# Benchtop DNA shearing instrument

**Who needs it**
- Sequencing laboratories that need long DNA fragments of repeatable length.
- It pumps eight samples at once, to and fro, through disposable pore cartridges.

**Volume, cost, maker**
- 200 a year.
- Factory cost at most €1,400 without disposables; tooling at most €5,000 in all.
- The maker is a sheet-metal and machining shop. Its rolls take at most 2 mm sheet round a tight curve.

**What it must fit**
- Eight existing disposable sets: 1 mL syringe (bore 4.7 mm, barrel 6.4, flange 11.5 x 8, plunger head 8), cartridge up to 11.5 mm across, 0.5 mL tube. Flange to tube end: 157.5 mm.
- External 24 V supply, 90 W at most, 5.5 x 2.1 mm plug.

**Performance**
- Samples up to 500 microlitres; plunger stroke 60 mm, the syringe's whole scale.
- Speed up to 25 mm/s.
- Each plunger resists with 11 N. Drive rated at 150 N.
- Runs back to back through an eight-hour day, in rooms of 15 to 35 °C.

**Use**
- Samples are loaded under a hood. Whatever holds them must come away without tools, in one hand, at 1.2 kg or less when loaded.
- Every tube stays visible during a run; a blocked cartridge is spotted by eye.
- A run pauses as soon as a hand can reach the samples.
- Touchscreen with a picture at least 85 mm wide.

**Limits**
- At most 160 mm wide, 290 deep and 520 high, closed.
- At most 7 kg, so that one person can move it.
- Must not tip when tilted 10° any way (IEC 61010-1).

---

## What eight plungers ask

Eight plungers at 11 N make 88 N. The rating of 150 N leaves room for guide friction and stiff syringes. A 4.7 mm bore has 17.3 mm² of area, so 500 microlitres take 29 mm of the 60 mm stroke.

The force runs in a loop: drive, plungers, barrels, and back into the frame. Whatever comes away for loading lies in that loop, so its seat must carry the full pull.

## One drive or eight

Eight drives would allow eight speeds. Even 20 mm motors, the smallest common size, would fill 160 mm side by side and leave nothing for walls, and eight drivers would eat the cost aim. One drive pushes all eight plungers through a common holder. The price is one speed for all.

Two rows of four sets would be narrower but hide the back row. I put all eight in one plane at a pitch of 14.7 mm. Every second set stands 12 mm higher, so neighbouring ends aren't level and fingers can pick one out. With a guide rod at each side the holders on them are 133 mm wide, the tray round them 139 and the tower 140.

## Parting the samples from the drive

A drive inside the removable part would add a motor's weight and a connector. Instead a passive cassette carries syringes, guides and lid, and the drive stays in the tower. Two steel arms reach through slots into pockets in the plunger holder.

The tower leans back 15°. That turns the screen toward the user and lets gravity help to seat the cassette. At 20° the top would reach 475 sin 20° + 137 cos 20° = 291 mm, over the depth limit.

## Screw, motor and rail

A screw with a 4 mm lead needs 375 rpm for 25 mm/s. A 42 mm stepper should give about 0.25 N m there. At 40 % efficiency that is 0.25 x 2π x 0.4 / 0.004 = 157 N. At a crawl 0.4 N m gives 250 N, which I take as the stall case. A screw under 50 % efficient doesn't run back, so there is no brake. Counted steps of 0.02 mm, a home sensor and stall detection replace an encoder, for cost.

The motor stands under the screw. A belt would shorten the stack, but motor, screw and bearings take 288 mm of a 475 mm front, so it would only add parts. Two 625 bearings take the thrust at the lower end; the upper bearing only steadies the screw.

The arms push 51.5 mm in front of the screw: 7.7 N m at 150 N. Two rail blocks 46 mm apart take it with 168 N each, far below what a 12 mm ball rail carries. All-day running favours balls over plain slides.

Each arm is 304 stainless, 3 mm thick and 8 high. The plungers' middle lies nearer the right arm, which takes 23/31 of a 250 N stall, or 185 N; a deeper plate backs its blade 10 mm behind the load. The plain left arm stands out further, up to 29.5 mm from the root, and a syringe blocked at the left end can put the whole stall on it: 250 x 29.5 / 32 = 230 MPa, above a yield of about 205. It needs a deeper root or a stronger steel.

## Pushing the holder without jamming it

The arms bear on short lands 12.5 mm behind the plungers. At 88 N that makes 1.1 N m, which two PTFE-lined bushes 37.5 mm apart on the middle rod take with 29 N each. At a friction of 0.15 the drag is 9 N. The left rod only stops rotation and the right one runs free, so three rods don't fight each other.

If arms and holder stand more than 4 mm apart in height, the arms' tips meet the holder's back, or a key on the holder meets the long edge of the right arm. Either keeps the cassette at least 3 mm off its seat. The seat switch then allows no run.

## Seating and letting go

Two stainless plugs enter the barrel holder and carry the pull. Magnets draw the cassette home, a sprung slide snaps behind the left plug's head, and a button under the left hand frees it.

The barrel and cartridge holders are acetal, which needs no coating and takes threads; the plunger holder is anodised aluminium. Over the 64 mm between plugs the acetal grows about 0.08 mm more than the aluminium spine from 20 to 35 °C; the plugs have 0.06 mm of play. The right socket is therefore oblong.

The two magnet pairs pull 14 N at a height of about 0.23 m, or 3.2 N m. The tower's weight resists with about 6 N m, so it stays put.

## Seeing the tubes, pausing the run

The lid is clear acrylic between two aluminium bands. It swings forward on two torque hinges of 0.25 N m each. Its weight asks about 0.31 N m, so it stays where it is left.

A magnetic switch senses the lid and a plunger switch the cassette. A gate enables the motor for a run only with the lid shut and the cassette seated; each signal is high when true, so a broken wire stops the drive. In the model it still lets the arms seek zero in an empty bay, where they press with about 67 N even at 0.4 A, enough to injure a fingertip. The gate must bar this too. With the cassette in, they may have eight plungers to push, so they must then seek zero at the run's current. After a power cut or a run broken off, an empty cassette's holder may then have to be set to their height by hand before it seats.

## A frame and a skin for 200 a year

A moulded housing this tall would cost several times the tooling budget. The shell is one 5052 blank, rolled at four corners and welded under the base. It is 2 mm thick, the most the rolls close round a 16 mm inside radius.

The skin carries no drive load. A 6 mm aluminium spine holds rail, bearing blocks, motor and plugs; two 8 mm gussets and a 3 mm steel floor plate carry the spine. Sheet parts are laser-cut and folded where they need it; blocks, holders and the motor bracket are milled, plugs turned. Milled inside corners follow the cutter, and folds have an inside radius of one thickness.

Motor, screw, rail, bearings, hinges, display, display computer and switches are bought.

## Wires and heat

No cable moves. The harness runs up the right gusset in clips and forward through a slot in the spine. The motion board lies over the floor plate, and no two of its plugs are alike. A soft pad leads about 3 W from the motor driver into the plate, so there is no fan.

## Building and servicing

Rail, bearing blocks and motor bracket are pushed against one flank of a keyway in the spine, which lines them up sideways without shims. The complete drive is screwed to the gussets, then bay, display and harness follow. The shell slides on from behind, and its lugs have wide holes so that the seam round the screen can be set even. The rear cover comes off for service; its leads reach 150 mm. The cassette is built separately and screwed from behind.

## Check against the brief

- Disposable sets: met; eight seats, 6.6 mm wide for the 6.4 mm barrels and 12.2 for the 11.5 mm cartridges.
- Size: met; 140 wide, 255 deep, 463 high, within 160, 290 and 520. The open lid needs about 260 mm of bench in front.
- Mass: met on estimate; 6 kg planned, about 6.3 kg when the pieces are added up, of 7 allowed.
- Loaded cassette: mass met on estimate, about 1.0 of 1.2 kg; one button frees it, without tools. One-handed grip missed: it is 139 mm wide and a small hand spans about 110. It needs a narrower grip with the release in reach, to be tested with small hands; that adds mass, so the loaded cassette must then be weighed.
- Stroke and sample: met; 60 mm plus 1 mm of overrun.
- 150 N at 25 mm/s: to be tested, since it rests on the motor's torque at speed. The calculation gives 157 N at the carriage; bush drag leaves about 142 N at the plungers, which need 88. Both figures are for full current and fall if blocked syringes call for less.
- Supply: met; the socket is 5.5 x 2.1 mm, and the 2 A fuse is sized for a draw under 48 W of the 90.
- Tilt: met on estimate. Sideways is worst: the feet reach 50 mm out and the centre of mass is about 193 mm up, so it tips at about 14°, beyond the 10° asked.
- Picture: met, 95 mm wide against 85.
- Tubes visible: met; the pane is clear from 94 mm up the front, and the lowest sample starts at 96.
- Run pauses: not shown yet; the switching distance is to be tested, and must be less than the gap that lets a finger in.
- All-day running at 35 °C: to be tested, for nut wear and driver temperature.
- Tooling and factory cost: not costed; quotes must be held against €5,000 and €1,400 before release. The single drive, the missing encoder and the sheet shell serve them.

Weak spots still open: sets should be loaded evenly about the middle. There is no stop button besides the power button. The buyer must be asked about both. Alcohol can craze the acrylic lid, so it needs a mild detergent, or a clear plastic that withstands alcohol if the laboratories wipe with it.

Not accepted: nothing senses a single blocked syringe, which a stall can load with all 250 N, or 14.4 MPa, and burst, since the other seven resist only while they move. The motor's current must keep that force below what burst tests of blocked sets allow; if that leaves less than 150 N, the brief's rating is missed, and if it leaves too little to drive eight plungers, each needs its own force limit.

This limit, the narrower grip, the stronger left arm and the stricter gate aren't in the model that follows, and all four hold up its release.

design.py (build123d, millimetres) builds the pieces and their assembly, and ends with product, the parts list, where each made piece names the folder of its shop programs. Its other words: bodies: what moves as one, the first standing still; joins: how the copies of a body hold; joints: a tree, each at 0 in the pose drawn; after: joints that move first; holds_by: the pair that keeps a setting, or hand, or load; stops: copies that meet at the end of a range; loops: pins that close a linkage; couples: gears, screws, belts and cables; followers: pushed along until they touch; springs: their two ends; cables: drawn only; order: each copy with the way it comes from, and how far; show: about six seconds of the product at work; comes_out: pulls right out; along: threaded on before the wire is fixed; yearly: how many are made in a year; spec: the ratings, loads, sizes and flows of such a product; aside: pushed off its place meanwhile; drives: what moves each axis; tools: tool points with their payload; unit: two parts of one bought reducer or screw. Part 1 of 3:

FILE: design.py
"""Benchtop DNA shearing instrument: one screw drive works eight syringes in a removable cassette."""

import math

from build123d import *


# A height runs up the leaning front from its bottom edge; a depth is square to the front.

# Shell
LEAN = 15
WIDTH = 140
FRONT_LENGTH = 475
TOWER_DEPTH = 137
HEEL_DEPTH, HEEL_HEIGHT, HEEL_RADIUS, KINK_RADIUS = 232, 78, 20, 10
CORNER = 18
WALL = 2  # the rolls close a radius of 16 in no thicker sheet
RECESS = 2
PANEL_GAP, ROOF_GAP, FLOOR_GAP, GLASS_GAP = 1, 1.6, 0.6, 0.4
PANEL_WIDTH = WIDTH - 2 * (WALL + PANEL_GAP)
PANEL_CORNER = CORNER - WALL - PANEL_GAP
PANEL_TOP = FRONT_LENGTH - WALL - ROOF_GAP
FOOT_D, FOOT_SOLE, FOOT_HEIGHT, FOOT_WEB, FOOT_X, FOOT_YS = 15, 13, 4, 1.5, 44, (17, 220)  # in the corners of the flat underside
FEET = [(x, y) for x in (-FOOT_X, FOOT_X) for y in FOOT_YS]
SHELL_HOLE = 4  # the shell is set on the frame before its screws are tightened
SHELL_SCREWS = [(x, y) for x in (-22, 22) for y in (60, 180)]
LUG_FOOT, LUG_LEG, LUG_LENGTH, LUG_SCREW, LUG_HOLE, LUG_HEIGHTS = 18.5, 20, 20, 11.5, 6, (215, 419)  # four lugs tie the shell's sides to the spine
LUG_SCREWS = [(s * (WIDTH / 2 - WALL - LUG_SCREW), h) for s in (-1, 1) for h in LUG_HEIGHTS]

# Cassette
CASSETTE_FROM, CASSETTE_TO, CASSETTE_DEPTH, CASSETTE_WIDTH = 56, 359, 33, 139
CASSETTE_GAP, BAY_TIP = 0.8, 2
CHEEK_SLOPE, CHEEK_RADIUS, CHEEK_TIP = 32, 8, 1
TRAY_T = 1.5
TRAY_FOLD_FROM, TRAY_FOLD_TO, TRAY_RELIEF = 90, 337, 2
TRAY_FROM = 68
TRAY_FACE = CASSETTE_DEPTH - TRAY_T

# Disposable sets: 1 mL Luer-lock syringe, adaptor, pore cartridge and 0.5 mL tube
SETS, SET_PITCH, SET_STAGGER, SET_DEPTH = 8, 14.7, 12, 13
SET_LOW = 250.5
SEATS = [((i - (SETS - 1) / 2) * SET_PITCH, SET_LOW + i % 2 * SET_STAGGER) for i in range(SETS)]
BARREL_D, BARREL_BORE, BARREL_LENGTH = 6.4, 4.7, 76.5
FLANGE_WIDTH, THUMB_D, THUMB_AT, LIP_T, STEM_D, STEM_RIBS_TO = 11.5, 8, 11, 1.8, 4.2, 5
PISTON_LENGTH, PISTON_RIB, PISTON_RIBS = 6, 0.8, 3
TICKS, TICK_PITCH = 11, 5.8
LUER_D, LUER_THREAD, LUER_END = 9.8, 7.8, 86.5
GRIP_FLUTES, FLUTE_WIDTH, FLUTE_DEPTH = 8, 1.6, 0.35
ADAPTOR_END, NECK_D, SHOULDER_AT, CAP_AT, CAP_D, CAP_END = 99.5, 6, 103.5, 112.5, 11.5, 123.5
TUBE_D, TUBE_MOUTH, TUBE_END = 9.4, 117, 157.5
DIP_D, DIP_BORE = 1.6, 0.8

# Holders
HOLDER_WIDTH, HOLDER_FACE = 133, 11
TOOTH_T, TOOTH_TOP, TOOTH_BASE, TOOTH_RADIUS, TOOTH_GAP = 9, 15, 18, 1.6, 0.2
BARREL_HOLDER_FROM, BARREL_HOLDER_TO = 224, 256.5
BARREL_SEAT = 6.6
CLIP_THROAT, CLIP_LIP, CLIP_WALL, CLIP_DEPTH, SLIT_WIDTH, SLIT_LENGTH = 5.8, 6, 1.2, 8, 1.5, 11  # two sprung lips click over each barrel
SLITS = [x + s * (BARREL_SEAT / 2 + CLIP_WALL + SLIT_WIDTH / 2) for x, _ in SEATS for s in (-1, 1)]
LIP_SLOT, LIP_SLOT_FLOOR, STEM_SLOT = 2, 17.3, 4.6
SLOT_FLARE, FLARE_INSET, FLARE_ANGLE = 1.1, 0.7, 30  # the slots' mouths lead flange and head in
STROKE, OVERRUN = 60, 1
HOME_GAP = 0.3  # under the pistons, and to the lower bumper, with the drive at zero
PLUNGER_HOLDER_FROM, PLUNGER_HOLDER_TO = BARREL_HOLDER_TO + OVERRUN, 278
HOLDER_PLAY = 0.5
SLEEVE_FROM, SLEEVE_T, SLEEVE_PLAY = 234.5, 10, 1.5  # a sleeve round the middle rod carries the lower bush, inside the barrel holder
SLEEVE_ROOM = SLEEVE_T + 2 * HOLDER_PLAY
KEY_FROM, KEY_TO, KEY_DEPTH, KEY_PLAY = 227, 259, 37, 1  # a key on the holder's back, through the tray's right slot, must enter the notch in the keyed arm
KEY_RISE = KEY_DEPTH - TRAY_FACE + HOLDER_PLAY
CARTRIDGE_HOLDER_FROM, CARTRIDGE_HOLDER_TO, CARTRIDGE_HOLDER_WIDTH = 128, 161, 126
CARTRIDGE_SEAT, CAP_SEAT, CAP_SEAT_AT = 10.2, 12.2, CAP_AT - 1.5
NECK_SEAT, NECK_SEAT_FROM, NECK_SEAT_TO = 8.2, ADAPTOR_END - 4, SHOULDER_AT - 0.8
CARTRIDGE_POCKET, CARTRIDGE_POCKET_DEPTH = (100, 26), 10.5
HOLDER_POCKETS, HOLDER_POCKET_HEIGHT, HOLDER_POCKET_DEPTH = [(-42, 26), (35, 40)], 14.5, 9  # middle and width
BEAM_FROM, BEAM_TO = PLUNGER_HOLDER_TO + STROKE + OVERRUN, 355  # lower than the red band, so that the cassette may tilt as it leaves
ROD_D, ROD_LENGTH, ROD_DEPTH, ROD_SEAT = 5, 100, 26, 7.5
RODS = (-61.5, 0, 61.5)  # the middle one, between the arms, guides the holder; the left one keeps it from turning; the right one runs free
MIDDLE_ROD_LENGTH, MIDDLE_ROD_SEAT = 122, 6
MIDDLE_SEAT_AT = SLEEVE_FROM - SLEEVE_PLAY
BEAM_SEAT, FINGER_ROOM, ROD_PLAY = 10.4, 8, 0.03
SIDE_FLOAT = 0.6  # the left rod and the right plug sit in oblong seats, so that the acetal can grow
BUSH_D, BUSH_LENGTH, BUSH_INSET = 7, 5, 0.5  # ISO 3547
UPPER_BUSH = PLUNGER_HOLDER_TO - BUSH_INSET - BUSH_LENGTH
BUSHES = [(RODS[0], UPPER_BUSH), (RODS[1], UPPER_BUSH), (RODS[1], SLEEVE_FROM + BUSH_INSET)]
PLUG_D, PLUG_PLAY, PLUG_COLLAR, PLUG_PILOT, PLUG_STUD = 8, 0.06, 14, 6.5, 16
PLUG_NECK_D, PLUG_NECK, PLUG_LAND, PLUG_TAPER, PLUG_TIP, PLUG_WINDOW = 5.5, 3.5, 5, 5, 2, 10  # a neck for the latch, a land for the drive's pull, a taper to find the socket
PLUG_LENGTH, PLUG_SOCKET = PLUG_NECK + PLUG_LAND + PLUG_TAPER, 12.5
PLUGS = [(x, 241) for x in (-32, 32)]
BARREL_SCREWS = [(x, h) for x in (-48, 48) for h in (230, 252)]
CARTRIDGE_SCREWS = [(x, h) for x in (-56, 56) for h in (135, 154)]
BEAM_MIDDLE = (BEAM_FROM + BEAM_TO) / 2
BEAM_SCREWS = [(x, BEAM_MIDDLE) for x in (-52, -30, 30, 52)]
MAGNET_D, MAGNET_T, SEAT_MAGNET_T = 8, 3, 4  # a pair pulls 7 N through the tray
SEAT_MAGNETS = [(x, 230.5) for x in (-18, 18)]  # near the cassette's middle: they draw it home, and let go before the tower tips

# Latch: a sprung slide snaps behind the left plug's head, and a button in the left cheek frees it
LATCH_X, LATCH_HEIGHT = PLUGS[0]
LATCH_T, LATCH_WIDTH, LATCH_TRAVEL, LATCH_PLAY, LATCH_SIDE_PLAY = 1.5, 13, 2, 0.2, 0.4
LATCH_EDGE, LATCH_NOSE, LATCH_WINDOW, LATCH_CORNER = 2.8, 5.5, (9.2, 8.6), 2.5  # edge and nose from the plug's axis
LATCH_FLANGE_TO, LATCH_NOTCH = 16.5, (3.5, 16)
LATCH_DEPTH, LATCH_SEAT, CHEEK_FACE = TRAY_FACE - (LATCH_T + LATCH_PLAY) / 2, LATCH_T + LATCH_PLAY, CASSETTE_WIDTH / 2 - TRAY_T
RELEASE_DEPTH, RELEASE_D, RELEASE_T, RELEASE_HOLE, RELEASE_STEM_D, RELEASE_STEM = 21, 10, 2, 11, 3, 4
SPRING_D, SPRING_WIRE, SPRING_COILS, SPRING_FREE, SPRING_HOLE, SPRING_SEAT = 5, 0.5, 8, 18, 5.5, 10  # 3.4 N as fitted, 4.9 N pressed
SPRING_FROM, SPRING_TO = LATCH_T - CHEEK_FACE, LATCH_NOTCH[0] + SPRING_SEAT - HOLDER_WIDTH / 2

# Lid
LID_WIDTH, LID_NECK = 134, 126
BAND_T, BAND_LIP, GROOVE_WIDTH, GROOVE_DEPTH = 7, 1.6, 3.5, 10
BLACK_FROM, BLACK_TO = 57, 94
RED_FROM, RED_TO = 328, 356.5
NOTCH_AT, NOTCH_WIDTH, NOTCH_DEPTH, NOTCH_FLANK = -22, 56, 10, 7
PANE_T, PANE_SHOULDER = 3, 118
PANE_BACK = BAND_LIP + (GROOVE_WIDTH + PANE_T) / 2
WING_DEPTH, WING_KNEE, WING_RIB, WING_TO, WING_CORNER = 17, 148, 4.5, 197, 2.5
PIP_D, PIP_T, PIP_AT = 5, 3, 142.5  # a clear pip on the pane stands before each sample tube
HINGE_HEIGHT, LID_SWING = 68, 118  # the open lid lies on the bench
HINGE_D, HINGE_SEAT, HINGE_SHAFT, HINGE_GAP = 4.5, 14, 2.5, 0.05  # two friction hinges of 0.25 N m hold the lid, whose weight asks 0.31 N m at most
HINGE_TAB, HINGE_TAB_WIDTH, HINGE_TAB_T, TAB_PLAY, KEYSEAT_D = 16, 4, 2.5, 0.15, 20  # each one's tab lies in a keyseat, shut in by the cheek
HINGE_END = CHEEK_FACE - 0.2
KEYSEAT_FLOOR, HINGE_COLLAR = HINGE_END - HINGE_TAB_T, HINGE_END - LID_NECK / 2
KEYSEAT_FROM, KEYSEAT_TO = HINGE_HEIGHT - HINGE_TAB_WIDTH / 2, HINGE_HEIGHT + HINGE_TAB + HINGE_TAB_WIDTH / 2
BAND_SKIN, BAND_POCKET = 2, (92, 21)
HINGE_BLOCK_TO, HINGE_PLAY = 117, 0.3
HINGE_BACK_T, STOP_BAR_HEIGHT = 3.5, 13
STOP_BAR_FROM = HINGE_HEIGHT + BAND_T / 2 * math.sin(math.radians(LID_SWING)) - (HINGE_HEIGHT - BLACK_FROM) * math.cos(math.radians(LID_SWING))
STOP_BAR_MIDDLE = STOP_BAR_FROM + STOP_BAR_HEIGHT / 2
HINGE_SCREWS = [(x, STOP_BAR_MIDDLE) for x in (-56, -14, 14, 56)]
PAD_D, PAD_T, PADS = 8, 2, [(x, h) for x in (-41, 41) for h in (STOP_BAR_MIDDLE, BEAM_MIDDLE)]  # the cassette's ends rest on them
LID_MAGNET_D, LID_MAGNET_T, LID_MAGNET_SEAT, KEEPER_THREAD = 6, 3, 4, 13
LID_CATCHES = [(NOTCH_AT + x, BEAM_MIDDLE) for x in (-36, 36)]  # each pulls 2.3 N on a steel screw's head
LID_SWITCH_MAGNET, SWITCH_MAGNET_D, SWITCH_MAGNET_LENGTH = (62, 348), 4, 10  # it lies lengthwise: 35 G at the switch with the lid shut, 10 G at 5 open, 3 G at 8
SWITCH_MAGNET_SEAT = SWITCH_MAGNET_D + 0.2
TRAY_SCREWS = HINGE_SCREWS + CARTRIDGE_SCREWS + BARREL_SCREWS + BEAM_SCREWS

# Frame
FLOOR_T, TONGUE_WIDTH = 3, 80
FLOOR_WIDTH, FLOOR_FROM, FLOOR_SHOULDER, FLOOR_TO = 103, 3, 6, 226
SPINE_FACE, SPINE_T, SPINE_WIDTH, SPINE_FROM, SPINE_TO = 36, 6, 130, 56, 448
SPINE_BACK = SPINE_FACE + SPINE_T
GUSSET_X, GUSSET_T, GUSSET_RIM, GUSSET_TO = 44, 8, 15, 468
GUSSET_RIBS, WINDOW_CORNER, SLOPE_GAP = (190, 300), 8, 0.5
SPINE_SCREW_HEIGHTS, FLOOR_SCREW_YS = (68, 190, 300, 422), (62, 135, 198)
COVER_SCREW_HEIGHTS, HEEL_SCREW_Z = (190, 300, 455), 32
SPINE_SCREWS = [(x, h) for x in (-GUSSET_X, GUSSET_X) for h in SPINE_SCREW_HEIGHTS]
FLOOR_SCREWS = [(x, y) for x in (-GUSSET_X, GUSSET_X) for y in FLOOR_SCREW_YS]
COVER_T, VENT_LENGTH, VENT_WIDTH, VENT_PITCH, VENT_ROWS, VENT_HEIGHTS = 2, 60, 3, 8, 6, (220, 420)
JACK_AT, JACK_D, BUTTON_AT, BUTTON_D, PANEL_PLAY = (-18, 50), 8, (14, 50), 16, 0.3
LINER_T, LINER_SKIRT, LINER_CEILING = 1, 30, 357.8
LINER_SCREWS = [(x, h) for x in (-58, 58) for h in (64, 190, 318)]
LEDGE = CASSETTE_FROM - CASSETTE_GAP
LOWER_PANEL_T = 2
STUDS = [(x, 37) for x in (-54, 54)]  # clinched flush with the panel's face, and coated with it
STUD_D, STUD_LENGTH, WASHER_T = 3, 10, 0.5

# Display head
HEAD_FROM, HEAD_T = 358.5, 8
SCREEN_HEIGHT = 419
GLASS_SIZE, GLASS_T, GLASS_RADIUS = (121, 83), 1.1, 4
PICTURE_SIZE = (95, 54)
PICTURE_MARGIN = 1.5
LCD_SIZE, LCD_T, GASKET_T, GLASS_SEAT = (105.5, 67.2), 3, 0.5, 1.5  # 4.3 inch panel
LCD_OFFSET = 2.5  # away from the edge with the flat cable, which is uppermost
LCD_PLAY, LCD_LEDGE, LCD_NOTCH = 0.2, 3, (46, 2)  # a pocket locates it, with a notch for the cable's fold
SPACERS = [(x, SCREEN_HEIGHT + y) for x in (-57.5, 57.5) for y in (-23, 23)]
BRACKET_SIZE, BRACKET_T = (126, 64), 1
SPACER_LENGTH = SPINE_FACE - RECESS - HEAD_T - BRACKET_T
COMPUTER_SIZE, COMPUTER_HOLES, COMPUTER_STANDOFF = (65, 56), (58, 49), 8
FLAT_CABLE_X, TAIL_X, FLAT_CABLE_SLOT = -43.5, -55.5, (20, 28)  # the LCD's flat cable and the touch glass's tail
TAIL_SLIT, TAIL_NOTCH, TAIL_SOCKET_AT = (2.5, 24), (5, 28), 18  # the tail's way through gasket and panel, under the glass's black border
LIGHT_LEFT, LIGHT_TO, LIGHT_SLANT, LIGHT_CORNER = 6.5, 371, (6.5, 10), 2
LIGHT_BOARD_SIZE, LIGHT_BOARD_AT, LIGHT_FLANGE, LIGHT_RECESS = (61, 26), (36, 372), 3.5, 2.5
LIGHT_SCREWS = [(x, 380.5) for x in (18, 54)]
LED_ROOM, LED_ROOM_DROP = (57, 16), 3.5
BOARD_T, BOARD_CORNER = 1.6, 2

# Drive
DRIVE_X, ARM_SPAN, SLOT_WIDTH = -7.5, 31, 4.5
ARM_T, ARM_HEIGHT, ARM_AT, ARM_TIP, ARM_PLAY, ARM_POCKET = 3, 8, 265, 20, 0.25, 7.5
ARM_NOSE, ARM_POINT, POCKET_LEAD_IN = 4, 3, 1.2  # nose and pocket find each other from 3.8 off
ARM_LAND, ARM_WAIST, ARM_RELIEF = 3, 5, 0.4  # an arm bears only on the land behind its nose, near the plungers
ARMS = [DRIVE_X + s * ARM_SPAN / 2 for s in (-1, 1)]
KEY_X = ARMS[1]
FENCE_DEPTH, FENCE_END, FENCE_LAP = 34, 7, 3  # above and below its notch, the keyed arm's edge holds the cassette 3 off its seat, wherever arms and holder stand
FENCE_FROM, FENCE_TO = KEY_TO - STROKE - OVERRUN - FENCE_LAP, KEY_FROM + STROKE + OVERRUN + FENCE_LAP
FENCE_SWEEP = (FENCE_FROM - KEY_PLAY - HOME_GAP, FENCE_TO + STROKE + OVERRUN + KEY_PLAY)
AXIS_DEPTH, SCREW_D, SCREW_LEAD = 77, 8, 4  # Tr8 x 4
AXIS_RISE = AXIS_DEPTH - SPINE_BACK
RAIL_WIDTH, RAIL_HEIGHT, RAIL_LENGTH, RAIL_PITCH, RAIL_HOLES = 12, 8, 155, 25, 6  # MGN12
SLIDER_WIDTH, SLIDER_LENGTH, SLIDER_TOP, SLIDER_HOLES, SLIDER_THREAD, SLIDER_PITCH = 27, 45.4, 13, 20, 3.5, 46  # MGN12H
KEYWAY_DEPTH, KEYWAY_FROM, KEYWAY_TO, KEYWAY_PLAY = 1, 108, 390, 0.3  # rail and tongues are screwed down against its left flank; the right one stands clear
CARRIAGE_AT, CARRIAGE_LENGTH, CARRIAGE_T, BOSS_LENGTH, BOSS_RISE = 245, 92, 9, 16, 13
CARRIAGE_WIDTH = ARM_SPAN - ARM_T
CARRIAGE_BASE = SPINE_BACK - KEYWAY_DEPTH + SLIDER_TOP - AXIS_DEPTH
SLIDER_SCREWS = [(x * SLIDER_HOLES / 2, (s * SLIDER_PITCH + z * SLIDER_HOLES) / 2) for s in (-1, 1) for x in (-1, 1) for z in (-1, 1)]
ARM_SCREWS, ARM_DOWELS, ARM_ROOT, ARM_FILLET, DOWEL_D, DOWEL_SEAT = (3, 20), (-5, 27.5), 10, 4, 3, 7
DOWEL_SLOT_LENGTH, DOWEL_SLOT_WIDTH = 5, DOWEL_D + 0.02  # the upper dowel places an arm; the lower one, in a slot along their line, keeps it from turning
NUT_D, NUT_FLANGE, NUT_FLANGE_T, NUT_CIRCLE = 10.2, 22, 3.5, 16
FLAG_AT, FLAG_WIDTH, FLAG_T, FLAG_REACH, FLAG_DROP, FLAG_SCREWS = -41, 8, 1, 32, 12, (-7, 7)
HOME_SCREWS = [(DRIVE_X + FLAG_REACH + x, CARRIAGE_AT + FLAG_AT) for x in (-9.5, 9.5)]
BUMPER_D, BUMPER_T = 10, 3
RAIL_AT = CARRIAGE_AT + STROKE / 2
RAIL_SCREWS = [(DRIVE_X, RAIL_AT + (i - (RAIL_HOLES - 1) / 2) * RAIL_PITCH) for i in range(RAIL_HOLES)]
BEARING_BORE, BEARING_D, BEARING_T, BEARING_RING, BEARING_SHOULDER, SHIM_T = 5, 16, 5, 8.5, 13, 0.5  # 625
INNER_SHIM_D = 8  # picked in steps of 0.01 to take out the pair's end play; the lock nut, at 2 N m, clamps both inner rings and this shim on the screw's shoulder
THRUST_T, BLOCK_T, BLOCK_WIDTH, BLOCK_FOOT, BLOCK_EAR = 15, 10, 30, 10.5, 10
THRUST_AT = CARRIAGE_AT - CARRIAGE_LENGTH / 2 - HOME_GAP - BUMPER_T - THRUST_T
TAIL_AT = CARRIAGE_AT + CARRIAGE_LENGTH / 2 + STROKE + OVERRUN + BUMPER_T
CAP_T, CAP_HOLES, SECOND_BEARING = 2, 20, BEARING_T + SHIM_T
RING_PROUD = 0.3  # the cap clamps the outer rings, not the block
BEARINGS_AT, BEARING_SEAT = THRUST_AT - RING_PROUD, SECOND_BEARING + BEARING_T - RING_PROUD
TAIL_PLAY, TAIL_FLOAT = 0.02, 1  # the upper journal, f7 and greased, slides in its bearing, and its shoulder stands clear of the ring
MOTOR_SIZE, MOTOR_LENGTH, MOTOR_HOLES, MOTOR_PILOT, MOTOR_SHAFT = 42, 48, 31, 22, 24  # NEMA 17
COUPLING_AT, COUPLING_D, COUPLING_LENGTH, COUPLING_SET, SCREW_END_D = 147, 16, 23, 4, 4
COUPLING_GRIP = 7  # each shaft ends inside its hub, so that all the beams are free to flex
MOTOR_AT, SCREW_END = COUPLING_AT + COUPLING_GRIP - MOTOR_SHAFT, COUPLING_AT + COUPLING_LENGTH - COUPLING_GRIP
SUPPORTS = [(MOTOR_SIZE, MOTOR_AT + BLOCK_T / 2), (BLOCK_WIDTH, THRUST_AT + THRUST_T / 2), (BLOCK_WIDTH, TAIL_AT + THRUST_T / 2)]
SUPPORT_SCREWS = [(DRIVE_X + s * (width + BLOCK_EAR) / 2, h) for width, h in SUPPORTS for s in (-1, 1)]

# Electrics
BOARD_SIZE, BOARD_Y, BOARD_HOLES, BOARD_STANDOFF = (72, 100), 150, (62, 90), 10
DRIVER_AT, GAP_PAD_SIZE = (-14, 0), 25  # a soft pad under the stepper driver's vias leads its heat into the floor plate
GAP_PAD_T = BOARD_STANDOFF - FLOOR_T  # as fitted: it is 8 thick, and the board's screws squeeze it
SOCKETS = {  # place on the motion board, turn, JST series and poles; no two are alike
    "Supply plug": ((-16, 42), 0, "VH", 2),
    "Button plug": ((12, 42), 0, "VH", 3),
    "Motor plug": ((-31, 0), 90, "XH", 4),
    "Display plug": ((31, 10.5), 90, "XH", 6),
    "Light plug": ((31, -8), 90, "XH", 5),
    "Home plug": ((31, -25), 90, "XH", 3),
    "Seat plug": ((0, -44), 0, "PH", 3),
}
PLUG_PITCH, PLUG_HEIGHT = {"PH": 2, "XH": 2.5, "VH": 3.96}, {"PH": 8, "XH": 10, "VH": 16.5}  # mated
POWER_PLUGS, JACK_LENGTH, BUTTON_LENGTH = ("Supply plug", "Button plug"), 13, 30
SERVICE_LOOP = [(178, 46), (156, 76), (172, 108), (187, 82)]  # y and z of the rear cover's leads, which are plugged in with the cover 150 away
HARNESS_X, LIGHT_PLUG_AT, COMPUTER_PLUG_AT, HARNESS_DEPTH, CLIP_BORE, CLIP_TAB = 27, 367.5, 406, 100, 9, 11
HARNESS_SLOT, HARNESS_CHAMFER = 14, 1
SWITCH_AT, SWITCH_FACE, SWITCH_D, SWITCH_LENGTH = (20, 279), 35.5, 8, 25  # the seat switch feels the tray beside the keyed arm
SWITCH_PIN_D, SWITCH_PIN_LENGTH, SWITCH_STROKE, SWITCH_SPARE = 3.5, 8, 2, 1  # it is set by its thread to trip with the tray 1 off its seat

# Threads: pitch and clearance hole
PITCH = {2.5: 0.45, 3: 0.5, 4: 0.7, 5: 0.8, 6: 1, 8: 1.25}
CLEAR = {2.5: 2.9, 3: 3.4, 4: 4.5}
SINK_D, SINK_HOLE = 9, 4.8  # ISO 10642 M4
LEAD_IN, PIN_LEAD_IN = 0.5, 0.3
EDGE_BREAK = 0.25  # on the cut edges that a hand meets
TRAY_THREAD, SHORT_THREAD, NUT_THREAD, GUSSET_THREAD = 7.5, 7, 8, 10  # depths
CLINCH_HOLE, BOARD_HOLE = 4.2, 3.2  # for PEM M3 standoffs and M3 screws
INSIDE_CORNER = {3: 1.6, 4: 2.1, 6: 3.2, 10: 5.2}  # radius, by the cutter that leaves it
PLATE_CORNER = 3

# Press fits: interference on the diameter
BEARING_GRIP, PIN_GRIP, ROD_GRIP, RELEASE_GRIP, BUSH_GRIP, MAGNET_GRIP, KNURL_GRIP = 0.012, 0.02, 0.03, 0.03, 0.04, 0.08, 0.1

SIN, COS = math.sin(math.radians(LEAN)), math.cos(math.radians(LEAN))
ON_BASE, UNDER_TOP = (Align.CENTER, Align.CENTER, Align.MIN), (Align.CENTER, Align.CENTER, Align.MAX)
ON_EDGE = (Align.CENTER, Align.MIN)
GROUND = Pos(0, 0, FOOT_HEIGHT)
TOWER = GROUND * Rot(-LEAN, 0, 0)
FRONT, BACK, RIGHT, LEFT, DOWN = Rot(90, 0, 0), Rot(-90, 0, 0), Rot(0, 90, 0), Rot(0, -90, 0), Rot(180, 0, 0)
SIDEWAYS = Plane.YZ.location


def at(x, depth, height):
    return TOWER * Pos(x, depth, height)


def side(depth, height):
    """A point of the tower in the side view, from the toe."""
    return depth * COS + height * SIN, height * COS - depth * SIN


def back_line(inset):
    """The kink and the heel's corner, on a line that lies inset from the shell's rear rim."""
    depth, heel = TOWER_DEPTH - inset, HEEL_DEPTH - inset
    slope = HEEL_DEPTH + HEEL_HEIGHT - inset * math.sqrt(2)
    return [side(depth, (slope - depth * (COS - SIN)) / (SIN + COS)), (heel, slope - heel)]


def above(points, height):
    return [(x, h - height) for x, h in points]


def corners(width, length):
    return [(x * width / 2, y * length / 2) for x in (-1, 1) for y in (-1, 1)]


def nearest(sketch, *points):
    return [sketch.vertices().sort_by_distance((x, y, 0))[0] for x, y in points]


def underside(points):
    return [Pos(x, y) * DOWN for x, y in points]


def bore(diameter, depth, lead_in=0.0):
    """A hole down from each current location."""
    Cylinder(diameter / 2, depth, align=UNDER_TOP, mode=Mode.SUBTRACT)
    if lead_in:
        Cone(diameter / 2, diameter / 2 + lead_in, lead_in, align=UNDER_TOP, mode=Mode.SUBTRACT)


def tapped(size, depth):
    """A blind thread, drilled three pitches deeper."""
    bore(size, depth)
    bore(size - PITCH[size], depth + 3 * PITCH[size])


def countersunk(depth):
    bore(SINK_HOLE, depth, (SINK_D - SINK_HOLE) / 2)


def oblong(width, depth):
    """The room of a seat that is longer along x, with its lead-in, down from z = 0."""
    with BuildPart() as room:
        with BuildSketch():
            SlotCenterToCenter(SIDE_FLOAT, width)
        extrude(amount=-depth)
        with BuildSketch(Plane.XY.offset(-LEAD_IN)):
            SlotCenterToCenter(SIDE_FLOAT, width)
        extrude(amount=LEAD_IN, taper=-45)
    return room.part


def lip_slot(length):
    """The room for a barrel's flange or a plunger's head, with its flared mouth, down from z = 0."""
    with BuildPart() as room:
        with BuildSketch():
            SlotCenterToCenter(length, LIP_SLOT)
        extrude(amount=HOLDER_FACE - LIP_SLOT_FLOOR)
        with BuildSketch():
            SlotCenterToCenter(length - 2 * FLARE_INSET, LIP_SLOT + 2 * SLOT_FLARE)
        extrude(amount=-(SLOT_FLARE + LIP_SLOT / 4) / math.tan(math.radians(FLARE_ANGLE)), taper=FLARE_ANGLE)
    return room.part


def turned(*profile):
    """A body of revolution about Z from (radius, z) corners."""
    with BuildSketch(Plane.XZ) as section:
        Polygon(*profile, align=None)
    revolve(section.sketch, Axis.Z)


def folded(line, thickness):
    """The section of a folded sheet about its middle line; the inside radius is one thickness."""
    with BuildSketch() as section:
        with BuildLine():
            FilletPolyline(*line, radius=1.5 * thickness)
        trace(line_width=thickness)
    return section.sketch.clean()


def cut_edges(sheet, thickness):
    """The rims of a sheet's cut faces, but for those of its small round holes."""
    cut = sheet.faces().filter_by(lambda face: face.area < 0.6 * thickness * sum(edge.length for edge in face.edges()))
    skin = {edge for face in sheet.faces() - cut for edge in face.edges()}
    return [edge for face in cut for edge in face.edges() if edge in skin and not (edge.is_closed and edge.radius < CLEAR[4])]


def arm_slots(width, datum, keyed):
    """The ways of both arms; the right one also spans the heights keyed, for the key or the arm's long edge."""
    with BuildSketch() as slots:
        with Locations(*[(x, ARM_AT + STROKE / 2 - datum) for x in ARMS]):
            SlotCenterToCenter(STROKE + 2 * OVERRUN + ARM_HEIGHT, width, rotation=90)
        with Locations((KEY_X, keyed[0] - datum)):
            RectangleRounded(width, keyed[1] - keyed[0], width / 3, align=ON_EDGE)
    return slots.sketch


# The base's outside


def make_shell(edge_break=EDGE_BREAK):
    rise = math.tan(math.radians(CHEEK_SLOPE))
    bay = CASSETTE_DEPTH + CASSETTE_GAP
    low, high = LEDGE, CASSETTE_TO + CASSETTE_GAP
    bay_corners = [side(bay, low + bay * rise), side(bay, high - bay * rise)]
    kink, heel = back_line(0)
    sleeve_depth, past = 160, 5
    with BuildPart() as shell:
        for inset, mode in ((0, Mode.ADD), (WALL, Mode.SUBTRACT)):
            with BuildPart(mode=mode) as sleeve:
                front, rear = side(-sleeve_depth, FRONT_LENGTH - inset), side(sleeve_depth, FRONT_LENGTH - inset)
                with BuildSketch(Plane.YZ):
                    Polygon((front[0], inset), (rear[0], inset), rear, front, align=None)
                extrude(amount=WIDTH / 2 - inset, both=True)
                fillet([e for e in sleeve.edges() if abs(e.tangent_at().Y) > 0.5], CORNER - inset)
        with BuildSketch(Plane.YZ) as outline:
            Polygon(side(0, -past), (HEEL_DEPTH, -past), heel, kink, side(TOWER_DEPTH, FRONT_LENGTH + past), side(0, FRONT_LENGTH + past),
                    side(0, high), bay_corners[1], bay_corners[0], side(0, low), align=None)
            fillet(nearest(outline, heel), HEEL_RADIUS)
            fillet(nearest(outline, kink), KINK_RADIUS)
            fillet(nearest(outline, bay_corners[0]), CHEEK_RADIUS)
            fillet(nearest(outline, bay_corners[1]), CHEEK_RADIUS / 2)
            fillet(nearest(outline, side(0, low), side(0, high)), BAY_TIP)
        extrude(amount=WIDTH, both=True, mode=Mode.INTERSECT)
        with Locations(*underside(FEET + SHELL_SCREWS)):
            bore(SHELL_HOLE, WALL)
        if edge_break:
            chamfer(cut_edges(shell, WALL), edge_break)
    return shell.part


def make_shell_lug():
    """Its leg is welded to the shell's side, x = 0; its foot is screwed to the spine's back, y = 0."""
    with BuildPart() as lug:
        extrude(folded([(-LUG_FOOT, WALL / 2), (-WALL / 2, WALL / 2), (-WALL / 2, LUG_LEG)], WALL), LUG_LENGTH / 2, both=True)
        with Locations(Pos(-LUG_SCREW, 0, 0) * FRONT):
            bore(LUG_HOLE, WALL)  # wide, so that the seam round the screen can be set even
    return lug.part


def make_lower_panel():
    bottom = (WALL + FLOOR_GAP + (RECESS + LOWER_PANEL_T) * SIN) / COS
    with BuildPart() as panel:
        with BuildSketch() as face:
            with Locations((0, bottom)):
                Rectangle(PANEL_WIDTH, LEDGE - bottom, align=ON_EDGE)
            fillet(face.vertices().group_by(Axis.Y)[0], PANEL_CORNER + PANEL_GAP)
            Rectangle(TONGUE_WIDTH + 2 * FLOOR_GAP, bottom + FLOOR_T / COS, align=ON_EDGE, mode=Mode.SUBTRACT)
            with Locations(*STUDS):
                Circle(STUD_D / 2, mode=Mode.SUBTRACT)
        extrude(amount=LOWER_PANEL_T)
    return panel.part


def light_outline(grow):
    """The light bar's face, from the middle of the screen."""
    left, right, top = LIGHT_LEFT - grow, PANEL_WIDTH / 2 + grow, LIGHT_TO + grow - SCREEN_HEIGHT
    bottom, knee = HEAD_FROM - grow - SCREEN_HEIGHT, (left + LIGHT_SLANT[0], top)
    with BuildSketch() as face:
        Polygon((left, bottom), (right, bottom), (right, top), knee, (left, top - LIGHT_SLANT[1]), align=None)
        fillet(nearest(face, knee, (left, top - LIGHT_SLANT[1])), LIGHT_CORNER + grow)
    return face.sketch


def make_display_panel():
    width, length, relief = LCD_SIZE[0] + 2 * LCD_PLAY, LCD_SIZE[1] + 2 * LCD_PLAY, INSIDE_CORNER[4]
    with BuildPart() as panel:
        with BuildSketch() as face:
            with Locations((0, HEAD_FROM - SCREEN_HEIGHT)):
                Rectangle(PANEL_WIDTH, PANEL_TOP - HEAD_FROM, align=ON_EDGE)
            fillet(face.vertices().group_by(Axis.Y)[-1], PANEL_CORNER)
            add(light_outline(0.2), mode=Mode.SUBTRACT)
            with Locations((0, LCD_OFFSET)):
                RectangleRounded(width - 2 * LCD_LEDGE, length - 2 * LCD_LEDGE, INSIDE_CORNER[4], mode=Mode.SUBTRACT)
                RectangleRounded(LCD_NOTCH[0], length / 2 + LCD_NOTCH[1], INSIDE_CORNER[4], align=ON_EDGE, mode=Mode.SUBTRACT)
            with Locations((TAIL_X + TAIL_NOTCH[0] / 2, 0)):
                RectangleRounded(2 * TAIL_NOTCH[0], TAIL_NOTCH[1], INSIDE_CORNER[4], mode=Mode.SUBTRACT)
        extrude(amount=HEAD_T)
        with BuildSketch(Plane.XY.offset(HEAD_T)):
            RectangleRounded(GLASS_SIZE[0] + 2 * GLASS_GAP, GLASS_SIZE[1] + 2 * GLASS_GAP, GLASS_RADIUS + GLASS_GAP)
        extrude(amount=-GLASS_SEAT, mode=Mode.SUBTRACT)
        with BuildSketch(Plane.XY.offset(HEAD_T - GLASS_SEAT)):
            with Locations((0, LCD_OFFSET)):
                Rectangle(width, length)
                with Locations(*corners(width - relief, length - relief)):
                    Circle(relief)
        extrude(amount=-LCD_T, mode=Mode.SUBTRACT)
        with Locations(*underside(above(SPACERS + LIGHT_SCREWS, SCREEN_HEIGHT))):
            bore(3, HEAD_T)
    return panel.part


def make_light_diffuser():
    centre = LIGHT_BOARD_AT[0], LIGHT_BOARD_AT[1] - SCREEN_HEIGHT
    with BuildPart() as diffuser:
        with BuildSketch():
            with Locations(centre):
                RectangleRounded(*LIGHT_BOARD_SIZE, BOARD_CORNER)
        extrude(amount=LIGHT_FLANGE)
        extrude(Pos(0, 0, LIGHT_FLANGE) * light_outline(0), HEAD_T, dir=(0, 0, 1))
        with BuildSketch():
            with Locations((centre[0], centre[1] - LED_ROOM_DROP)):
                RectangleRounded(*LED_ROOM, INSIDE_CORNER[4])
        extrude(amount=LIGHT_RECESS, mode=Mode.SUBTRACT)
        with Locations(*underside(above(LIGHT_SCREWS, SCREEN_HEIGHT))):
            bore(CLEAR[3], LIGHT_FLANGE)
    return diffuser.part


def make_screen_gasket():
    with BuildPart() as gasket:
        with BuildSketch():
            RectangleRounded(*GLASS_SIZE, GLASS_RADIUS)
            Rectangle(*[size + 2 * PICTURE_MARGIN for size in PICTURE_SIZE], mode=Mode.SUBTRACT)
            with Locations((TAIL_X, 0)):
                SlotOverall(*TAIL_SLIT[::-1], rotation=90, mode=Mode.SUBTRACT)
        extrude(amount=GASKET_T)
    return gasket.part


def make_display_bracket():
    with BuildPart() as bracket:
        with BuildSketch():
            RectangleRounded(*BRACKET_SIZE, PLATE_CORNER)
            with Locations(*above(SPACERS, SCREEN_HEIGHT)):
                Circle(CLEAR[3] / 2, mode=Mode.SUBTRACT)
            with Locations(*corners(*COMPUTER_HOLES)):
                Circle(CLINCH_HOLE / 2, mode=Mode.SUBTRACT)
            with Locations(((FLAT_CABLE_X + TAIL_X) / 2, 0)):
                RectangleRounded(*FLAT_CABLE_SLOT, PLATE_CORNER, mode=Mode.SUBTRACT)
        extrude(amount=BRACKET_T)
    return bracket.part


def make_rear_cover(edge_break=EDGE_BREAK):
    middle = RECESS + COVER_T / 2
    outside = TOWER_DEPTH - RECESS
    with BuildPart() as cover:
        line = [side(TOWER_DEPTH - middle, PANEL_TOP), *back_line(middle), (HEEL_DEPTH - middle, WALL + FLOOR_GAP)]
        extrude(Plane.YZ * folded(line, COVER_T), PANEL_WIDTH / 2, both=True)
        across = cover.edges().filter_by(lambda e: abs(e.length - COVER_T) < 0.01).sort_by(Axis.Z)
        fillet(across[:2] + across[-2:], PANEL_CORNER)
        with BuildSketch(Plane((0, *side(outside, 0)), (1, 0, 0), (0, -COS, SIN))):
            with Locations(*[(x, h) for x in (-GUSSET_X, GUSSET_X) for h in COVER_SCREW_HEIGHTS]):
                Circle(CLEAR[4] / 2)
            with Locations(*[(0, h) for h in VENT_HEIGHTS]), GridLocations(0, VENT_PITCH, 1, VENT_ROWS):
                SlotOverall(VENT_LENGTH, VENT_WIDTH)
        extrude(amount=COVER_T, mode=Mode.SUBTRACT)
        with BuildSketch(Plane.XZ.offset(RECESS - HEEL_DEPTH)):
            with Locations((-GUSSET_X, HEEL_SCREW_Z), (GUSSET_X, HEEL_SCREW_Z)):
                Circle(CLEAR[4] / 2)
            with Locations(JACK_AT):
                Circle((JACK_D + PANEL_PLAY) / 2)
            with Locations(BUTTON_AT):
                Circle((BUTTON_D + PANEL_PLAY) / 2)
        extrude(amount=COVER_T, mode=Mode.SUBTRACT)
        if edge_break:
            chamfer(cut_edges(cover, COVER_T), edge_break)
    return cover.part


# The frame


def make_floor_plate():
    with BuildPart() as plate:
        with BuildSketch():
            with Locations((0, FLOOR_SHOULDER)):
                RectangleRounded(FLOOR_WIDTH, FLOOR_TO - FLOOR_SHOULDER, PLATE_CORNER, align=ON_EDGE)
            with Locations((0, FLOOR_FROM)):
                Rectangle(TONGUE_WIDTH, FLOOR_SHOULDER, align=ON_EDGE)
        extrude(amount=FLOOR_T)
        with Locations(*underside(FEET + SHELL_SCREWS)):
            bore(3, FLOOR_T)
        with Locations(*underside(FLOOR_SCREWS)):
            countersunk(FLOOR_T)
        with Locations((0, BOARD_Y)), Locations(*underside(corners(*BOARD_HOLES))):
            bore(CLINCH_HOLE, FLOOR_T)
    return plate.part


def gusset_threads():
    """Mouth and outward direction of each M4 thread in a gusset's edge."""
    inset = RECESS + COVER_T
    return ([(side(SPINE_BACK, h), (-COS, SIN)) for h in SPINE_SCREW_HEIGHTS]
            + [((y, WALL + FLOOR_T), (0, -1)) for y in FLOOR_SCREW_YS]
            + [(side(TOWER_DEPTH - inset, h), (COS, -SIN)) for h in COVER_SCREW_HEIGHTS]
            + [((HEEL_DEPTH - inset, HEEL_SCREW_Z), (1, 0))])


def make_gusset():
    inset, floor = RECESS + COVER_T, WALL + FLOOR_T
    kink, heel = back_line(inset)
    kink, heel = (kink[0] - SLOPE_GAP * SIN, kink[1] - SLOPE_GAP * COS), (heel[0], heel[1] - SLOPE_GAP * (SIN + COS))  # the cover clears the slope
    toe = side(SPINE_BACK, (floor + SPINE_BACK * SIN) / COS)
    outline = [toe, (heel[0], floor), heel, kink, side(TOWER_DEPTH - inset, GUSSET_TO), side(SPINE_BACK, GUSSET_TO)]
    with BuildPart() as gusset:
        with BuildSketch() as plate:
            Polygon(*outline, align=None)
            fillet(plate.vertices(), PLATE_CORNER)
            with BuildSketch(mode=Mode.SUBTRACT) as windows:
                Polygon(*outline, align=None)
                offset(amount=-GUSSET_RIM, kind=Kind.INTERSECTION)
                with Locations(*[side(HARNESS_DEPTH, h) for h in GUSSET_RIBS]):
                    Rectangle(TOWER_DEPTH, GUSSET_RIM, rotation=-LEAN, mode=Mode.SUBTRACT)
                fillet(windows.vertices(), WINDOW_CORNER)
            with Locations(*[side(HARNESS_DEPTH - CLIP_TAB, h) for h in GUSSET_RIBS]):
                Circle(3 / 2, mode=Mode.SUBTRACT)
        extrude(amount=GUSSET_T / 2, both=True)
        with Locations(*[Plane((*mouth, 0), z_dir=(*out, 0)) for mouth, out in gusset_threads()]):
            tapped(4, GUSSET_THREAD)
    return gusset.part


def make_spine():
    with BuildPart() as spine:
        with BuildSketch():
            RectangleRounded(SPINE_WIDTH, SPINE_TO - SPINE_FROM, PLATE_CORNER, align=ON_EDGE)
            with Locations((HARNESS_X, (LIGHT_PLUG_AT + COMPUTER_PLUG_AT) / 2 - SPINE_FROM)):
                SlotCenterToCenter(COMPUTER_PLUG_AT - LIGHT_PLUG_AT, HARNESS_SLOT, rotation=90, mode=Mode.SUBTRACT)
        extrude(amount=SPINE_T)
        chamfer([edge for face in spine.faces().filter_by(Axis.Z) for edge in face.inner_wires()[0].edges()], HARNESS_CHAMFER)
        extrude(arm_slots(SLOT_WIDTH + 2, SPINE_FROM, FENCE_SWEEP), SPINE_T, mode=Mode.SUBTRACT)
        with BuildSketch():
            with Locations((DRIVE_X - RAIL_WIDTH / 2, KEYWAY_FROM - SPINE_FROM)):
                RectangleRounded(RAIL_WIDTH + KEYWAY_PLAY, KEYWAY_TO - KEYWAY_FROM, INSIDE_CORNER[6], align=(Align.MIN, Align.MIN))
        extrude(amount=KEYWAY_DEPTH, mode=Mode.SUBTRACT)
        for size, points in ((3, RAIL_SCREWS + HOME_SCREWS + LINER_SCREWS), (4, SUPPORT_SCREWS + LUG_SCREWS), (SWITCH_D, [SWITCH_AT]), (CLEAR[3], SPACERS)):
            with Locations(*underside(above(points, SPINE_FROM))):
                bore(size, SPINE_T)
        with Locations((0, -SPINE_FROM, SPINE_T)):
            with Locations(*SPINE_SCREWS):
                countersunk(SPINE_T)
            with Locations(*PLUGS):
                bore(PLUG_D, SPINE_T, LEAD_IN)
            with Locations(*SEAT_MAGNETS):
                bore(MAGNET_D + 0.1, SEAT_MAGNET_T - (SPINE_FACE - CASSETTE_DEPTH))
    return spine.part


def make_bay_liner():
    """Wall, ledge and ceiling of the cassette's bay; its skirt carries the lower panel."""
    half = LINER_T / 2
    skirt, wall = RECESS + LOWER_PANEL_T + half, SPINE_FACE - half
    line = [(skirt, LINER_SKIRT), (skirt, LEDGE - half), (wall, LEDGE - half), (wall, LINER_CEILING), (RECESS + HEAD_T + PANEL_GAP, LINER_CEILING)]
    with BuildPart() as liner:
        extrude(Plane.YZ * folded([(d - SPINE_FACE, h - LEDGE) for d, h in line], LINER_T), PANEL_WIDTH / 2, both=True)
        with BuildSketch(Plane.XZ):
            add(arm_slots(SLOT_WIDTH + 1, LEDGE, FENCE_SWEEP))
            for size, points in ((CLEAR[3], LINER_SCREWS), (SHELL_HOLE, STUDS), (PLUG_D + 0.5, PLUGS), (MAGNET_D + 1, SEAT_MAGNETS), (SWITCH_D + 1, [SWITCH_AT])):
                with Locations(*above(points, LEDGE)):
                    Circle(size / 2)
        extrude(amount=SPINE_FACE, mode=Mode.SUBTRACT)
    return liner.part


def make_cassette_plug():
    nose, pilot, collar = (PLUG_D - PLUG_PLAY) / 2, (PLUG_D - 0.03) / 2, SPINE_FACE - LINER_T - CASSETTE_DEPTH
    head, tip = collar + PLUG_NECK, collar + PLUG_LENGTH
    with BuildPart() as plug:
        turned((0, -PLUG_STUD), (2.3, -PLUG_STUD), (3, 0.7 - PLUG_STUD), (3, -PLUG_PILOT - 2), (2.3, -PLUG_PILOT - 2), (2.3, -PLUG_PILOT),
               (pilot - LEAD_IN, -PLUG_PILOT), (pilot, LEAD_IN - PLUG_PILOT), (pilot, 0), (PLUG_COLLAR / 2, 0), (PLUG_COLLAR / 2, collar),
               (PLUG_NECK_D / 2, collar), (PLUG_NECK_D / 2, head), (nose, head), (nose, head + PLUG_LAND), (PLUG_TIP / 2, tip), (0, tip))
    return plug.part


# The drive


def support_outline(width):
    """A support of the screw's axis: two ears for its screws, and a tongue in the spine's keyway."""
    foot, relief = -AXIS_RISE, INSIDE_CORNER[3]
    with BuildSketch() as outline:
        with Locations((0, foot)):
            Rectangle(width, AXIS_RISE + width / 2, align=ON_EDGE)
            Rectangle(width + 2 * BLOCK_EAR, BLOCK_FOOT, align=ON_EDGE)
            Rectangle(RAIL_WIDTH, 2 * (KEYWAY_DEPTH - 0.2))
        fillet(outline.vertices().group_by(Axis.Y)[-1], PLATE_CORNER)
        with Locations(*[(s * (RAIL_WIDTH / 2 + relief), foot) for s in (-1, 1)], *[(s * width / 2, foot + BLOCK_FOOT + relief) for s in (-1, 1)]):
            Circle(relief, mode=Mode.SUBTRACT)
    return outline.sketch


def support_holes(width, thickness):
    with Locations(*[Pos(s * (width + BLOCK_EAR) / 2, BLOCK_FOOT - AXIS_RISE, thickness / 2) * BACK for s in (-1, 1)]):
        bore(CLEAR[4], BLOCK_FOOT)


def make_motor_bracket():
    with BuildPart() as bracket:
        extrude(support_outline(MOTOR_SIZE), BLOCK_T)
        with Locations(DOWN):
            bore(MOTOR_PILOT + 0.02, BLOCK_T, LEAD_IN)
            with Locations(*corners(MOTOR_HOLES, MOTOR_HOLES)):
                bore(CLEAR[3], BLOCK_T)
        support_holes(MOTOR_SIZE, BLOCK_T)
    return bracket.part


def make_bearing_block():
    """Below, it clamps the pair of thrust bearings; above, one bearing steadies the screw's end."""
    with BuildPart() as block:
        extrude(support_outline(BLOCK_WIDTH), THRUST_T)
        with Locations(DOWN):
            bore(BEARING_D - BEARING_GRIP, BEARING_SEAT, LEAD_IN)
            bore(BEARING_SHOULDER, THRUST_T)
            with Locations(*corners(CAP_HOLES, CAP_HOLES)):
                tapped(3, SHORT_THREAD)
        support_holes(BLOCK_WIDTH, THRUST_T)
    return block.part


def make_bearing_cap():
    with BuildPart() as cap:
        with BuildSketch():
            RectangleRounded(BLOCK_WIDTH, BLOCK_WIDTH, PLATE_CORNER)
            Circle(BEARING_SHOULDER / 2, mode=Mode.SUBTRACT)
            with Locations(*corners(CAP_HOLES, CAP_HOLES)):
                Circle(CLEAR[3] / 2, mode=Mode.SUBTRACT)
        extrude(amount=CAP_T)
    return cap.part


NUT_SCREWS = corners(NUT_CIRCLE / math.sqrt(2), NUT_CIRCLE / math.sqrt(2))
ARM_LINE = CARRIAGE_BASE + CARRIAGE_T / 2

def make_carriage():
    top = CARRIAGE_BASE + CARRIAGE_T
    with BuildPart() as carriage:
        with BuildSketch(Plane.XZ.offset(-CARRIAGE_BASE)):
            Rectangle(CARRIAGE_WIDTH, CARRIAGE_LENGTH)
        extrude(amount=-CARRIAGE_T)
        with BuildSketch(Plane.XZ.offset(-top)):
            Rectangle(CARRIAGE_WIDTH, BOSS_LENGTH)
        extrude(amount=top - BOSS_RISE)
        with Locations((0, 0, BOSS_LENGTH / 2)):
            bore(NUT_D + 0.3, BOSS_LENGTH, LEAD_IN)  # the nut finds the screw's line before it is tightened
            with Locations(*NUT_SCREWS):
                tapped(3, NUT_THREAD)
        with Locations(*[Pos(x, top, z) * BACK for x, z in SLIDER_SCREWS]):
            bore(CLEAR[3], CARRIAGE_T)
        with Locations(*[Pos(x, top, FLAG_AT) * BACK for x in FLAG_SCREWS]):
            bore(3, CARRIAGE_T)
        for way, turn in ((-1, LEFT), (1, RIGHT)):
            with Locations(*[Pos(way * CARRIAGE_WIDTH / 2, ARM_LINE, z) * turn for z in ARM_SCREWS]):
                tapped(3, SHORT_THREAD)
            with Locations(*[Pos(way * CARRIAGE_WIDTH / 2, ARM_LINE, z) * turn for z in ARM_DOWELS]):
                bore(DOWEL_D - PIN_GRIP, DOWEL_SEAT, PIN_LEAD_IN)
    return carriage.part


ARM_DEPTH = AXIS_DEPTH + ARM_LINE


def on_arm(depth, height):
    """A point of an arm, from the line of its screws: x toward the back, y up."""
    return depth - ARM_DEPTH, height - CARRIAGE_AT


def arm_outline():
    land = ARM_TIP + ARM_NOSE + ARM_LAND
    full, waist = ARM_HEIGHT / 2, ARM_HEIGHT / 2 - ARM_RELIEF
    edge = [(ARM_DEPTH, full), (land + ARM_WAIST + ARM_RELIEF, full), (land + ARM_WAIST, waist), (land + ARM_RELIEF, waist), (land, full), (ARM_TIP + ARM_NOSE, full), (ARM_TIP, ARM_POINT / 2)]
    with BuildSketch() as blade:
        with Locations((0, sum(ARM_DOWELS) / 2)):
            RectangleRounded(ARM_ROOT, ARM_DOWELS[1] - ARM_DOWELS[0] + ARM_ROOT, 1)
        Polygon(*[on_arm(depth, ARM_AT + y) for depth, y in edge], *[on_arm(depth, ARM_AT - y) for depth, y in edge[::-1]], align=None)
        fillet(nearest(blade, *[on_arm(ARM_DEPTH - ARM_ROOT / 2, ARM_AT + s * full) for s in (-1, 1)]), ARM_FILLET)
    return blade.sketch


def arm_holes():
    for size, heights in ((CLEAR[3], ARM_SCREWS), (DOWEL_D, ARM_DOWELS[1:])):
        with Locations(*[(0, y, ARM_T / 2) for y in heights]):
            bore(size, ARM_T)
    with BuildSketch() as slot:
        with Locations((0, ARM_DOWELS[0])):
            SlotOverall(DOWEL_SLOT_LENGTH, DOWEL_SLOT_WIDTH, rotation=90)
    extrude(slot.sketch, ARM_T / 2, both=True, mode=Mode.SUBTRACT)


def make_arm():
    with BuildPart() as arm:
        extrude(arm_outline(), ARM_T / 2, both=True)
        arm_holes()
    return arm.part


def make_keyed_arm():
    """The right arm, with a long edge behind the tray; the holder's key enters the notch under the blade, and nowhere else."""
    floor, low, high = KEY_DEPTH + KEY_PLAY, KEY_FROM - KEY_PLAY, ARM_AT - ARM_HEIGHT / 2
    ends = [on_arm(depth, height) for depth, height in ((FENCE_DEPTH, FENCE_FROM), (FENCE_DEPTH + FENCE_END, FENCE_FROM), (FENCE_DEPTH + FENCE_END, FENCE_TO), (FENCE_DEPTH, FENCE_TO))]
    root = [(0, ARM_DOWELS[0] - ARM_ROOT / 2), (0, ARM_DOWELS[1] + ARM_ROOT / 2)]
    notch = [on_arm(depth, height) for depth, height in ((FENCE_DEPTH, high), (floor, high), (floor, low), (FENCE_DEPTH, low))]
    with BuildPart() as arm:
        with BuildSketch() as plate:
            add(arm_outline())
            Polygon(*ends[:2], *root, *ends[2:], *notch, align=None)
            fillet(nearest(plate, *ends, *notch[1:], on_arm(FENCE_DEPTH, high + ARM_HEIGHT)), KEY_PLAY)
        extrude(amount=ARM_T / 2, both=True)
        arm_holes()
    return arm.part


def make_home_flag():
    with BuildPart() as flag:
        line = [(FLAG_SCREWS[0] - 5, FLAG_T / 2), (FLAG_REACH, FLAG_T / 2), (FLAG_REACH, -FLAG_DROP)]
        extrude(folded(line, FLAG_T), FLAG_WIDTH / 2, both=True)
        with Locations(*[Pos(x, 0, 0) * FRONT for x in FLAG_SCREWS]):
            bore(CLEAR[3], FLAG_T)
    return flag.part


# The cassette


def make_tray(edge_break=EDGE_BREAK):
    """A folded channel: z = 0 is its back, y = 0 the cheeks' lowest point."""
    rise, fold, length = math.tan(math.radians(CHEEK_SLOPE)), 2 * TRAY_T, CASSETTE_TO - CASSETTE_FROM
    edge = (CASSETTE_WIDTH - TRAY_T) / 2
    low, high = TRAY_FOLD_FROM - CASSETTE_FROM, TRAY_FOLD_TO - CASSETTE_FROM
    with BuildPart() as tray:
        line = [(-edge, CASSETTE_DEPTH), (-edge, TRAY_T / 2), (edge, TRAY_T / 2), (edge, CASSETTE_DEPTH)]
        extrude(Plane.XZ.offset(-low) * folded(line, TRAY_T), high - low, dir=(0, 1, 0))
        with BuildSketch(*[Plane.YZ.offset(s * edge) for s in (-1, 1)]) as cheek:
            Polygon((0, CASSETTE_DEPTH), (CASSETTE_DEPTH * rise, 0), (low - TRAY_RELIEF, 0), (low - TRAY_RELIEF, fold),
                    (length - (CASSETTE_DEPTH - fold) * rise, fold), (length, CASSETTE_DEPTH), align=None)
            fillet(nearest(cheek, (CASSETTE_DEPTH * rise, 0)), CHEEK_RADIUS)
            fillet(nearest(cheek, (0, CASSETTE_DEPTH), (length, CASSETTE_DEPTH)), CHEEK_TIP)
        extrude(amount=TRAY_T / 2, both=True)
        with BuildSketch():
            with Locations((0, TRAY_FROM - CASSETTE_FROM)):
                RectangleRounded(CASSETTE_WIDTH - 2 * (fold + TRAY_RELIEF), BEAM_TO - TRAY_FROM, PLATE_CORNER, align=ON_EDGE)
        extrude(amount=TRAY_T)
        with BuildSketch():
            add(arm_slots(SLOT_WIDTH, CASSETTE_FROM, (KEY_FROM - OVERRUN - KEY_PLAY, ARM_AT)))
            for size, points in ((CLEAR[3], TRAY_SCREWS), (PLUG_WINDOW, PLUGS)):
                with Locations(*above(points, CASSETTE_FROM)):
                    Circle(size / 2)
        extrude(amount=TRAY_T, mode=Mode.SUBTRACT)
        with Locations(Pos(-CASSETTE_WIDTH / 2, LATCH_HEIGHT - CASSETTE_FROM, CASSETTE_DEPTH - RELEASE_DEPTH) * LEFT):
            bore(RELEASE_HOLE, TRAY_T)
        if edge_break:
            chamfer([e for e in cut_edges(tray, TRAY_T) if round(e.center().Y, 2) not in (low, high)], edge_break)  # the folds' ends lie in their reliefs
    return tray.part


def back_holes(screws, magnets, datum):
    """Threads for the tray's screws and tight seats for magnets, which the tray shuts in, in a holder's back."""
    with Locations(*underside(above(screws, datum))):
        tapped(3, TRAY_THREAD)
    if magnets:
        with Locations(*underside(above(magnets, datum))):
            bore(MAGNET_D - MAGNET_GRIP, MAGNET_T + 0.1)


def make_hinge_block():
    length, bar = HINGE_BLOCK_TO - BLACK_FROM, STOP_BAR_FROM - BLACK_FROM
    with BuildPart() as block:
        with BuildSketch():
            Rectangle(LID_WIDTH, length, align=ON_EDGE)
        extrude(amount=TRAY_FACE)
        chamfer(block.edges().filter_by(Axis.Y).group_by(Axis.Z)[0], LEAD_IN)
        with BuildSketch(Plane.XY.offset(TRAY_FACE)):
            Rectangle(LID_NECK + 2 * HINGE_PLAY, length, align=ON_EDGE)
        extrude(amount=-BAND_T - HOLDER_PLAY, mode=Mode.SUBTRACT)
        with BuildSketch(Plane.XY.offset(HINGE_BACK_T)):
            with Locations((0, bar + STOP_BAR_HEIGHT)):
                RectangleRounded(LID_NECK + 2 * HINGE_PLAY, length, INSIDE_CORNER[10], align=ON_EDGE)
        extrude(amount=TRAY_FACE, mode=Mode.SUBTRACT)
        with BuildSketch(Plane.XZ):
            with Locations((0, HINGE_BACK_T)):
                RectangleRounded(LID_NECK + 2 * HINGE_PLAY, 2 * TRAY_FACE, INSIDE_CORNER[10], align=ON_EDGE)
        extrude(amount=-bar, mode=Mode.SUBTRACT)  # the lid's tail swings in here, and stops under the bar
        with Locations(Pos(LID_WIDTH / 2, HINGE_HEIGHT - BLACK_FROM, TRAY_FACE - BAND_T / 2) * RIGHT):
            bore(HINGE_D + 0.1, LID_WIDTH)
        with BuildSketch(Plane.XY.offset(TRAY_FACE - BAND_T / 2)):
            with Locations(*[(s * (KEYSEAT_FLOOR + KEYSEAT_D / 2), (KEYSEAT_FROM + KEYSEAT_TO) / 2 - BLACK_FROM) for s in (-1, 1)]):
                SlotCenterToCenter(KEYSEAT_TO - KEYSEAT_FROM, KEYSEAT_D, rotation=90)
        extrude(amount=(HINGE_TAB_WIDTH + TAB_PLAY) / 2, both=True, mode=Mode.SUBTRACT)
        back_holes(HINGE_SCREWS, [], BLACK_FROM)
    return block.part
